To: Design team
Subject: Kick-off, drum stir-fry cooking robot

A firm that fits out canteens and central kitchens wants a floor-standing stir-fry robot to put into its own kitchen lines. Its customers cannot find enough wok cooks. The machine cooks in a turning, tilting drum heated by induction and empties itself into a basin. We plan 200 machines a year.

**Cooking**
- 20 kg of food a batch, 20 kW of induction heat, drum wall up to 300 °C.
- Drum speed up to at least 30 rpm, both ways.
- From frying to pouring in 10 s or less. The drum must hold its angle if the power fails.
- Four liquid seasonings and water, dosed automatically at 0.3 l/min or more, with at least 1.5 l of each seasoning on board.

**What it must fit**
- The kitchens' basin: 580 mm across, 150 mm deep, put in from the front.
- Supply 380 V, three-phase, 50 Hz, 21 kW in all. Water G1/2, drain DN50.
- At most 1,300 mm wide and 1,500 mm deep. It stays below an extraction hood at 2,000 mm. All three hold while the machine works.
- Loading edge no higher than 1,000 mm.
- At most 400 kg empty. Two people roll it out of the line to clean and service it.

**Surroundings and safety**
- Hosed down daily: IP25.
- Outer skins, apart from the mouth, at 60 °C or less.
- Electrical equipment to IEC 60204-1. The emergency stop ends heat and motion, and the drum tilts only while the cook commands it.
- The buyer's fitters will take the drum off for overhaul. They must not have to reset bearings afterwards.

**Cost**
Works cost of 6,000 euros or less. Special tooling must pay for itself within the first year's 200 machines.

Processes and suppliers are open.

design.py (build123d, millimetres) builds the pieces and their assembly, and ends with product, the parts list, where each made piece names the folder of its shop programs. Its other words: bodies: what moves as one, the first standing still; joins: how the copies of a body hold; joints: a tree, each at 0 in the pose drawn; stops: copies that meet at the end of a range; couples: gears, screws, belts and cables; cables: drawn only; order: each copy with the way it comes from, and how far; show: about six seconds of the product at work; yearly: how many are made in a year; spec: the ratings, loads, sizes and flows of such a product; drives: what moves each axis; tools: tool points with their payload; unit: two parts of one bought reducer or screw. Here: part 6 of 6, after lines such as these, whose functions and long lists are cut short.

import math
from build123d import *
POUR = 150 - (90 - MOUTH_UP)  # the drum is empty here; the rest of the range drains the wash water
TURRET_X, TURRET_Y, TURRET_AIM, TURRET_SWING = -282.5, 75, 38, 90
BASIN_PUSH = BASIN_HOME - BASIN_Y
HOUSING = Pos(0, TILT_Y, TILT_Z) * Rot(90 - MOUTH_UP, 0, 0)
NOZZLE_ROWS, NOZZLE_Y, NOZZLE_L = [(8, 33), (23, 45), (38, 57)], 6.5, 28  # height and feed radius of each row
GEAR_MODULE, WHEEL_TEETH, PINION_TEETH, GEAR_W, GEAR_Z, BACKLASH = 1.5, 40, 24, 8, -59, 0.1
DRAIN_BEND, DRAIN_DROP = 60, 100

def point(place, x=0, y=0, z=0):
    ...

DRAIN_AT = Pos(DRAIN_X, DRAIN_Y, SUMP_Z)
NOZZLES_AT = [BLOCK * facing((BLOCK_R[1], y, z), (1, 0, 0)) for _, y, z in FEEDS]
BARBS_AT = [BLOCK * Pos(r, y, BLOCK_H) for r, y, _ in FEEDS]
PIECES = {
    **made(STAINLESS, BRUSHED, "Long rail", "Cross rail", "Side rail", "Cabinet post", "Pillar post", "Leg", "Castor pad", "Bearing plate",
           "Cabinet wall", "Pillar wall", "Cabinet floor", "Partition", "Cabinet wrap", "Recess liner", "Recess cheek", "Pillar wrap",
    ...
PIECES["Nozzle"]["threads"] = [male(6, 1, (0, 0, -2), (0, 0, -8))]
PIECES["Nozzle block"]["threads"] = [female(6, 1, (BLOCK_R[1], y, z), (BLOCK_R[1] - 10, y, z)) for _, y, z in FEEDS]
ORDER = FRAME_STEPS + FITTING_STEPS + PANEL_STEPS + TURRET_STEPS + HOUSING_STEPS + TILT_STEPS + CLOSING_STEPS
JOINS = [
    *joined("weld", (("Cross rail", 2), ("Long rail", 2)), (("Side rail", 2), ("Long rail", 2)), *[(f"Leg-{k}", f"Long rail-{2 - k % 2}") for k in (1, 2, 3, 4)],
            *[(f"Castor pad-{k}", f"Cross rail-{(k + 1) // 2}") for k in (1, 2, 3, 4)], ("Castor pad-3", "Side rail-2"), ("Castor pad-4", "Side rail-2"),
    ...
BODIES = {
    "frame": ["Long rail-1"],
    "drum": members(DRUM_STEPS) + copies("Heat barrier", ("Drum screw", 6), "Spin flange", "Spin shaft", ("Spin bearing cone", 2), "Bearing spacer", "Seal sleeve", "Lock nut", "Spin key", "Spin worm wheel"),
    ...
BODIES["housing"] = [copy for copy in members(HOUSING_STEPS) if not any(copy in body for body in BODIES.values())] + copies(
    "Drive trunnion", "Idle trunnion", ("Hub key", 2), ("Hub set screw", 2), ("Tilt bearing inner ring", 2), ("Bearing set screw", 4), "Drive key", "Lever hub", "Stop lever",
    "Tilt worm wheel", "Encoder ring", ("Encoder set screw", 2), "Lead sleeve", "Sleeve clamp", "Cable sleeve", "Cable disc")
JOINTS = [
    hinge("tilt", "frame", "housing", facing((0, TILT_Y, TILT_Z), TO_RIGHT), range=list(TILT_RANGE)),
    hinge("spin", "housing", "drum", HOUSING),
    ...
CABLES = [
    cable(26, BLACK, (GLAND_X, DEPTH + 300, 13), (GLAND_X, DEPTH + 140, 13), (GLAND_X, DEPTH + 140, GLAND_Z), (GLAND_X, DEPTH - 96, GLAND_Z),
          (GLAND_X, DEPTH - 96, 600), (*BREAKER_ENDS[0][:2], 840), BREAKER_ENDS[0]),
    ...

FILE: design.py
product = {
    "name": "Drum stir-fry robot",
    "yearly": 200,
    "pieces": PIECES,
    "bodies": BODIES,
    "joins": JOINS,
    "joints": JOINTS,
    "stops": [{"joint": "basin", "at": BASIN_PUSH, "between": ["Basin-1", "Basin stop-1"]}],
    "couples": [
        {"follows": "tilt worm", "drive": "tilt", "ratio": 30, "between": ["Tilt worm-1", "Tilt worm wheel-1"], "unit": True},
        {"follows": "tilt rotor", "drive": "tilt worm", "ratio": 30, "between": ["Primary worm-1", "Primary worm wheel-1"], "unit": True},
        {"follows": "spin rotor", "drive": "spin", "ratio": 40, "between": ["Spin worm-1", "Spin worm wheel-1"], "unit": True},
        {"follows": "pinion", "drive": "turret", "ratio": -WHEEL_TEETH / PINION_TEETH, "between": ["Turret pinion-1", "Turret wheel-1"]},
        *[{"follows": f"roller {k}", "drive": "spin", "between": [f"Roller-{k}", "Drum track-1"], "friction": True} for k in (1, 2)]],
    # Tilt: 1.7 N m x 900 x 0.35; spin: 3.75 N m x 40 x 0.7; turret: 3.5 N m x 40 / 24 x 0.95.
    "drives": [
        {"joint": "tilt", "by": ["Tilt motor stator-1", "Tilt motor rotor-1"], "rated": 500, "peak": 750, "speed": 9, "brake": True},
        {"joint": "spin", "by": ["Spin motor stator-1", "Spin motor rotor-1"], "rated": 100, "peak": 150, "speed": 210},
        {"joint": "turret", "by": ["Turret gearbox-1", "Turret motor shaft-1"], "rated": 5.5, "peak": 7, "speed": 36}],
    "tools": [{"on": "Drum shell-1", "at": list(point(HOUSING, 0, -180, 0)), "payload_kg": 20}],
    "cables": CABLES,
    "order": ORDER,
    "show": [
        {"move": {"spin": 300}, "seconds": 1.5, "steady": True},
        {"move": {"spin": 500, "turret": -TURRET_SWING, "basin": BASIN_PUSH}, "seconds": 1},
        {"move": {"spin": 300, "tilt": POUR}, "seconds": 2},
        {"move": {"spin": 0, "tilt": 0, "turret": 0, "basin": 0}, "seconds": 2}],
    "spec": {"grams": 300000,
             "volts": 380, "watts": 21000, "ip": 25, "hot": {"Drum shell-1": 300},
             "flows": [{"of": "water", "bar": 0, "in": list(point(DRAIN_AT)), "out": list(point(DRAIN_AT, DRAIN_BEND + 28, 0, -DRAIN_DROP)), "bore": 45},
                       *[{"of": "water", "bar": 2, "in": list(point(barb, z=10)), "out": list(point(nozzle, z=NOZZLE_L - 1)), "bore": 2} for barb, nozzle in zip(BARBS_AT, NOZZLES_AT)]],
             "loads": [{"on": "Drum shell-1", "newtons": 200}, {"joint": "tilt", "newton_metres": 500}, {"joint": "spin", "newton_metres": 100}]},
}
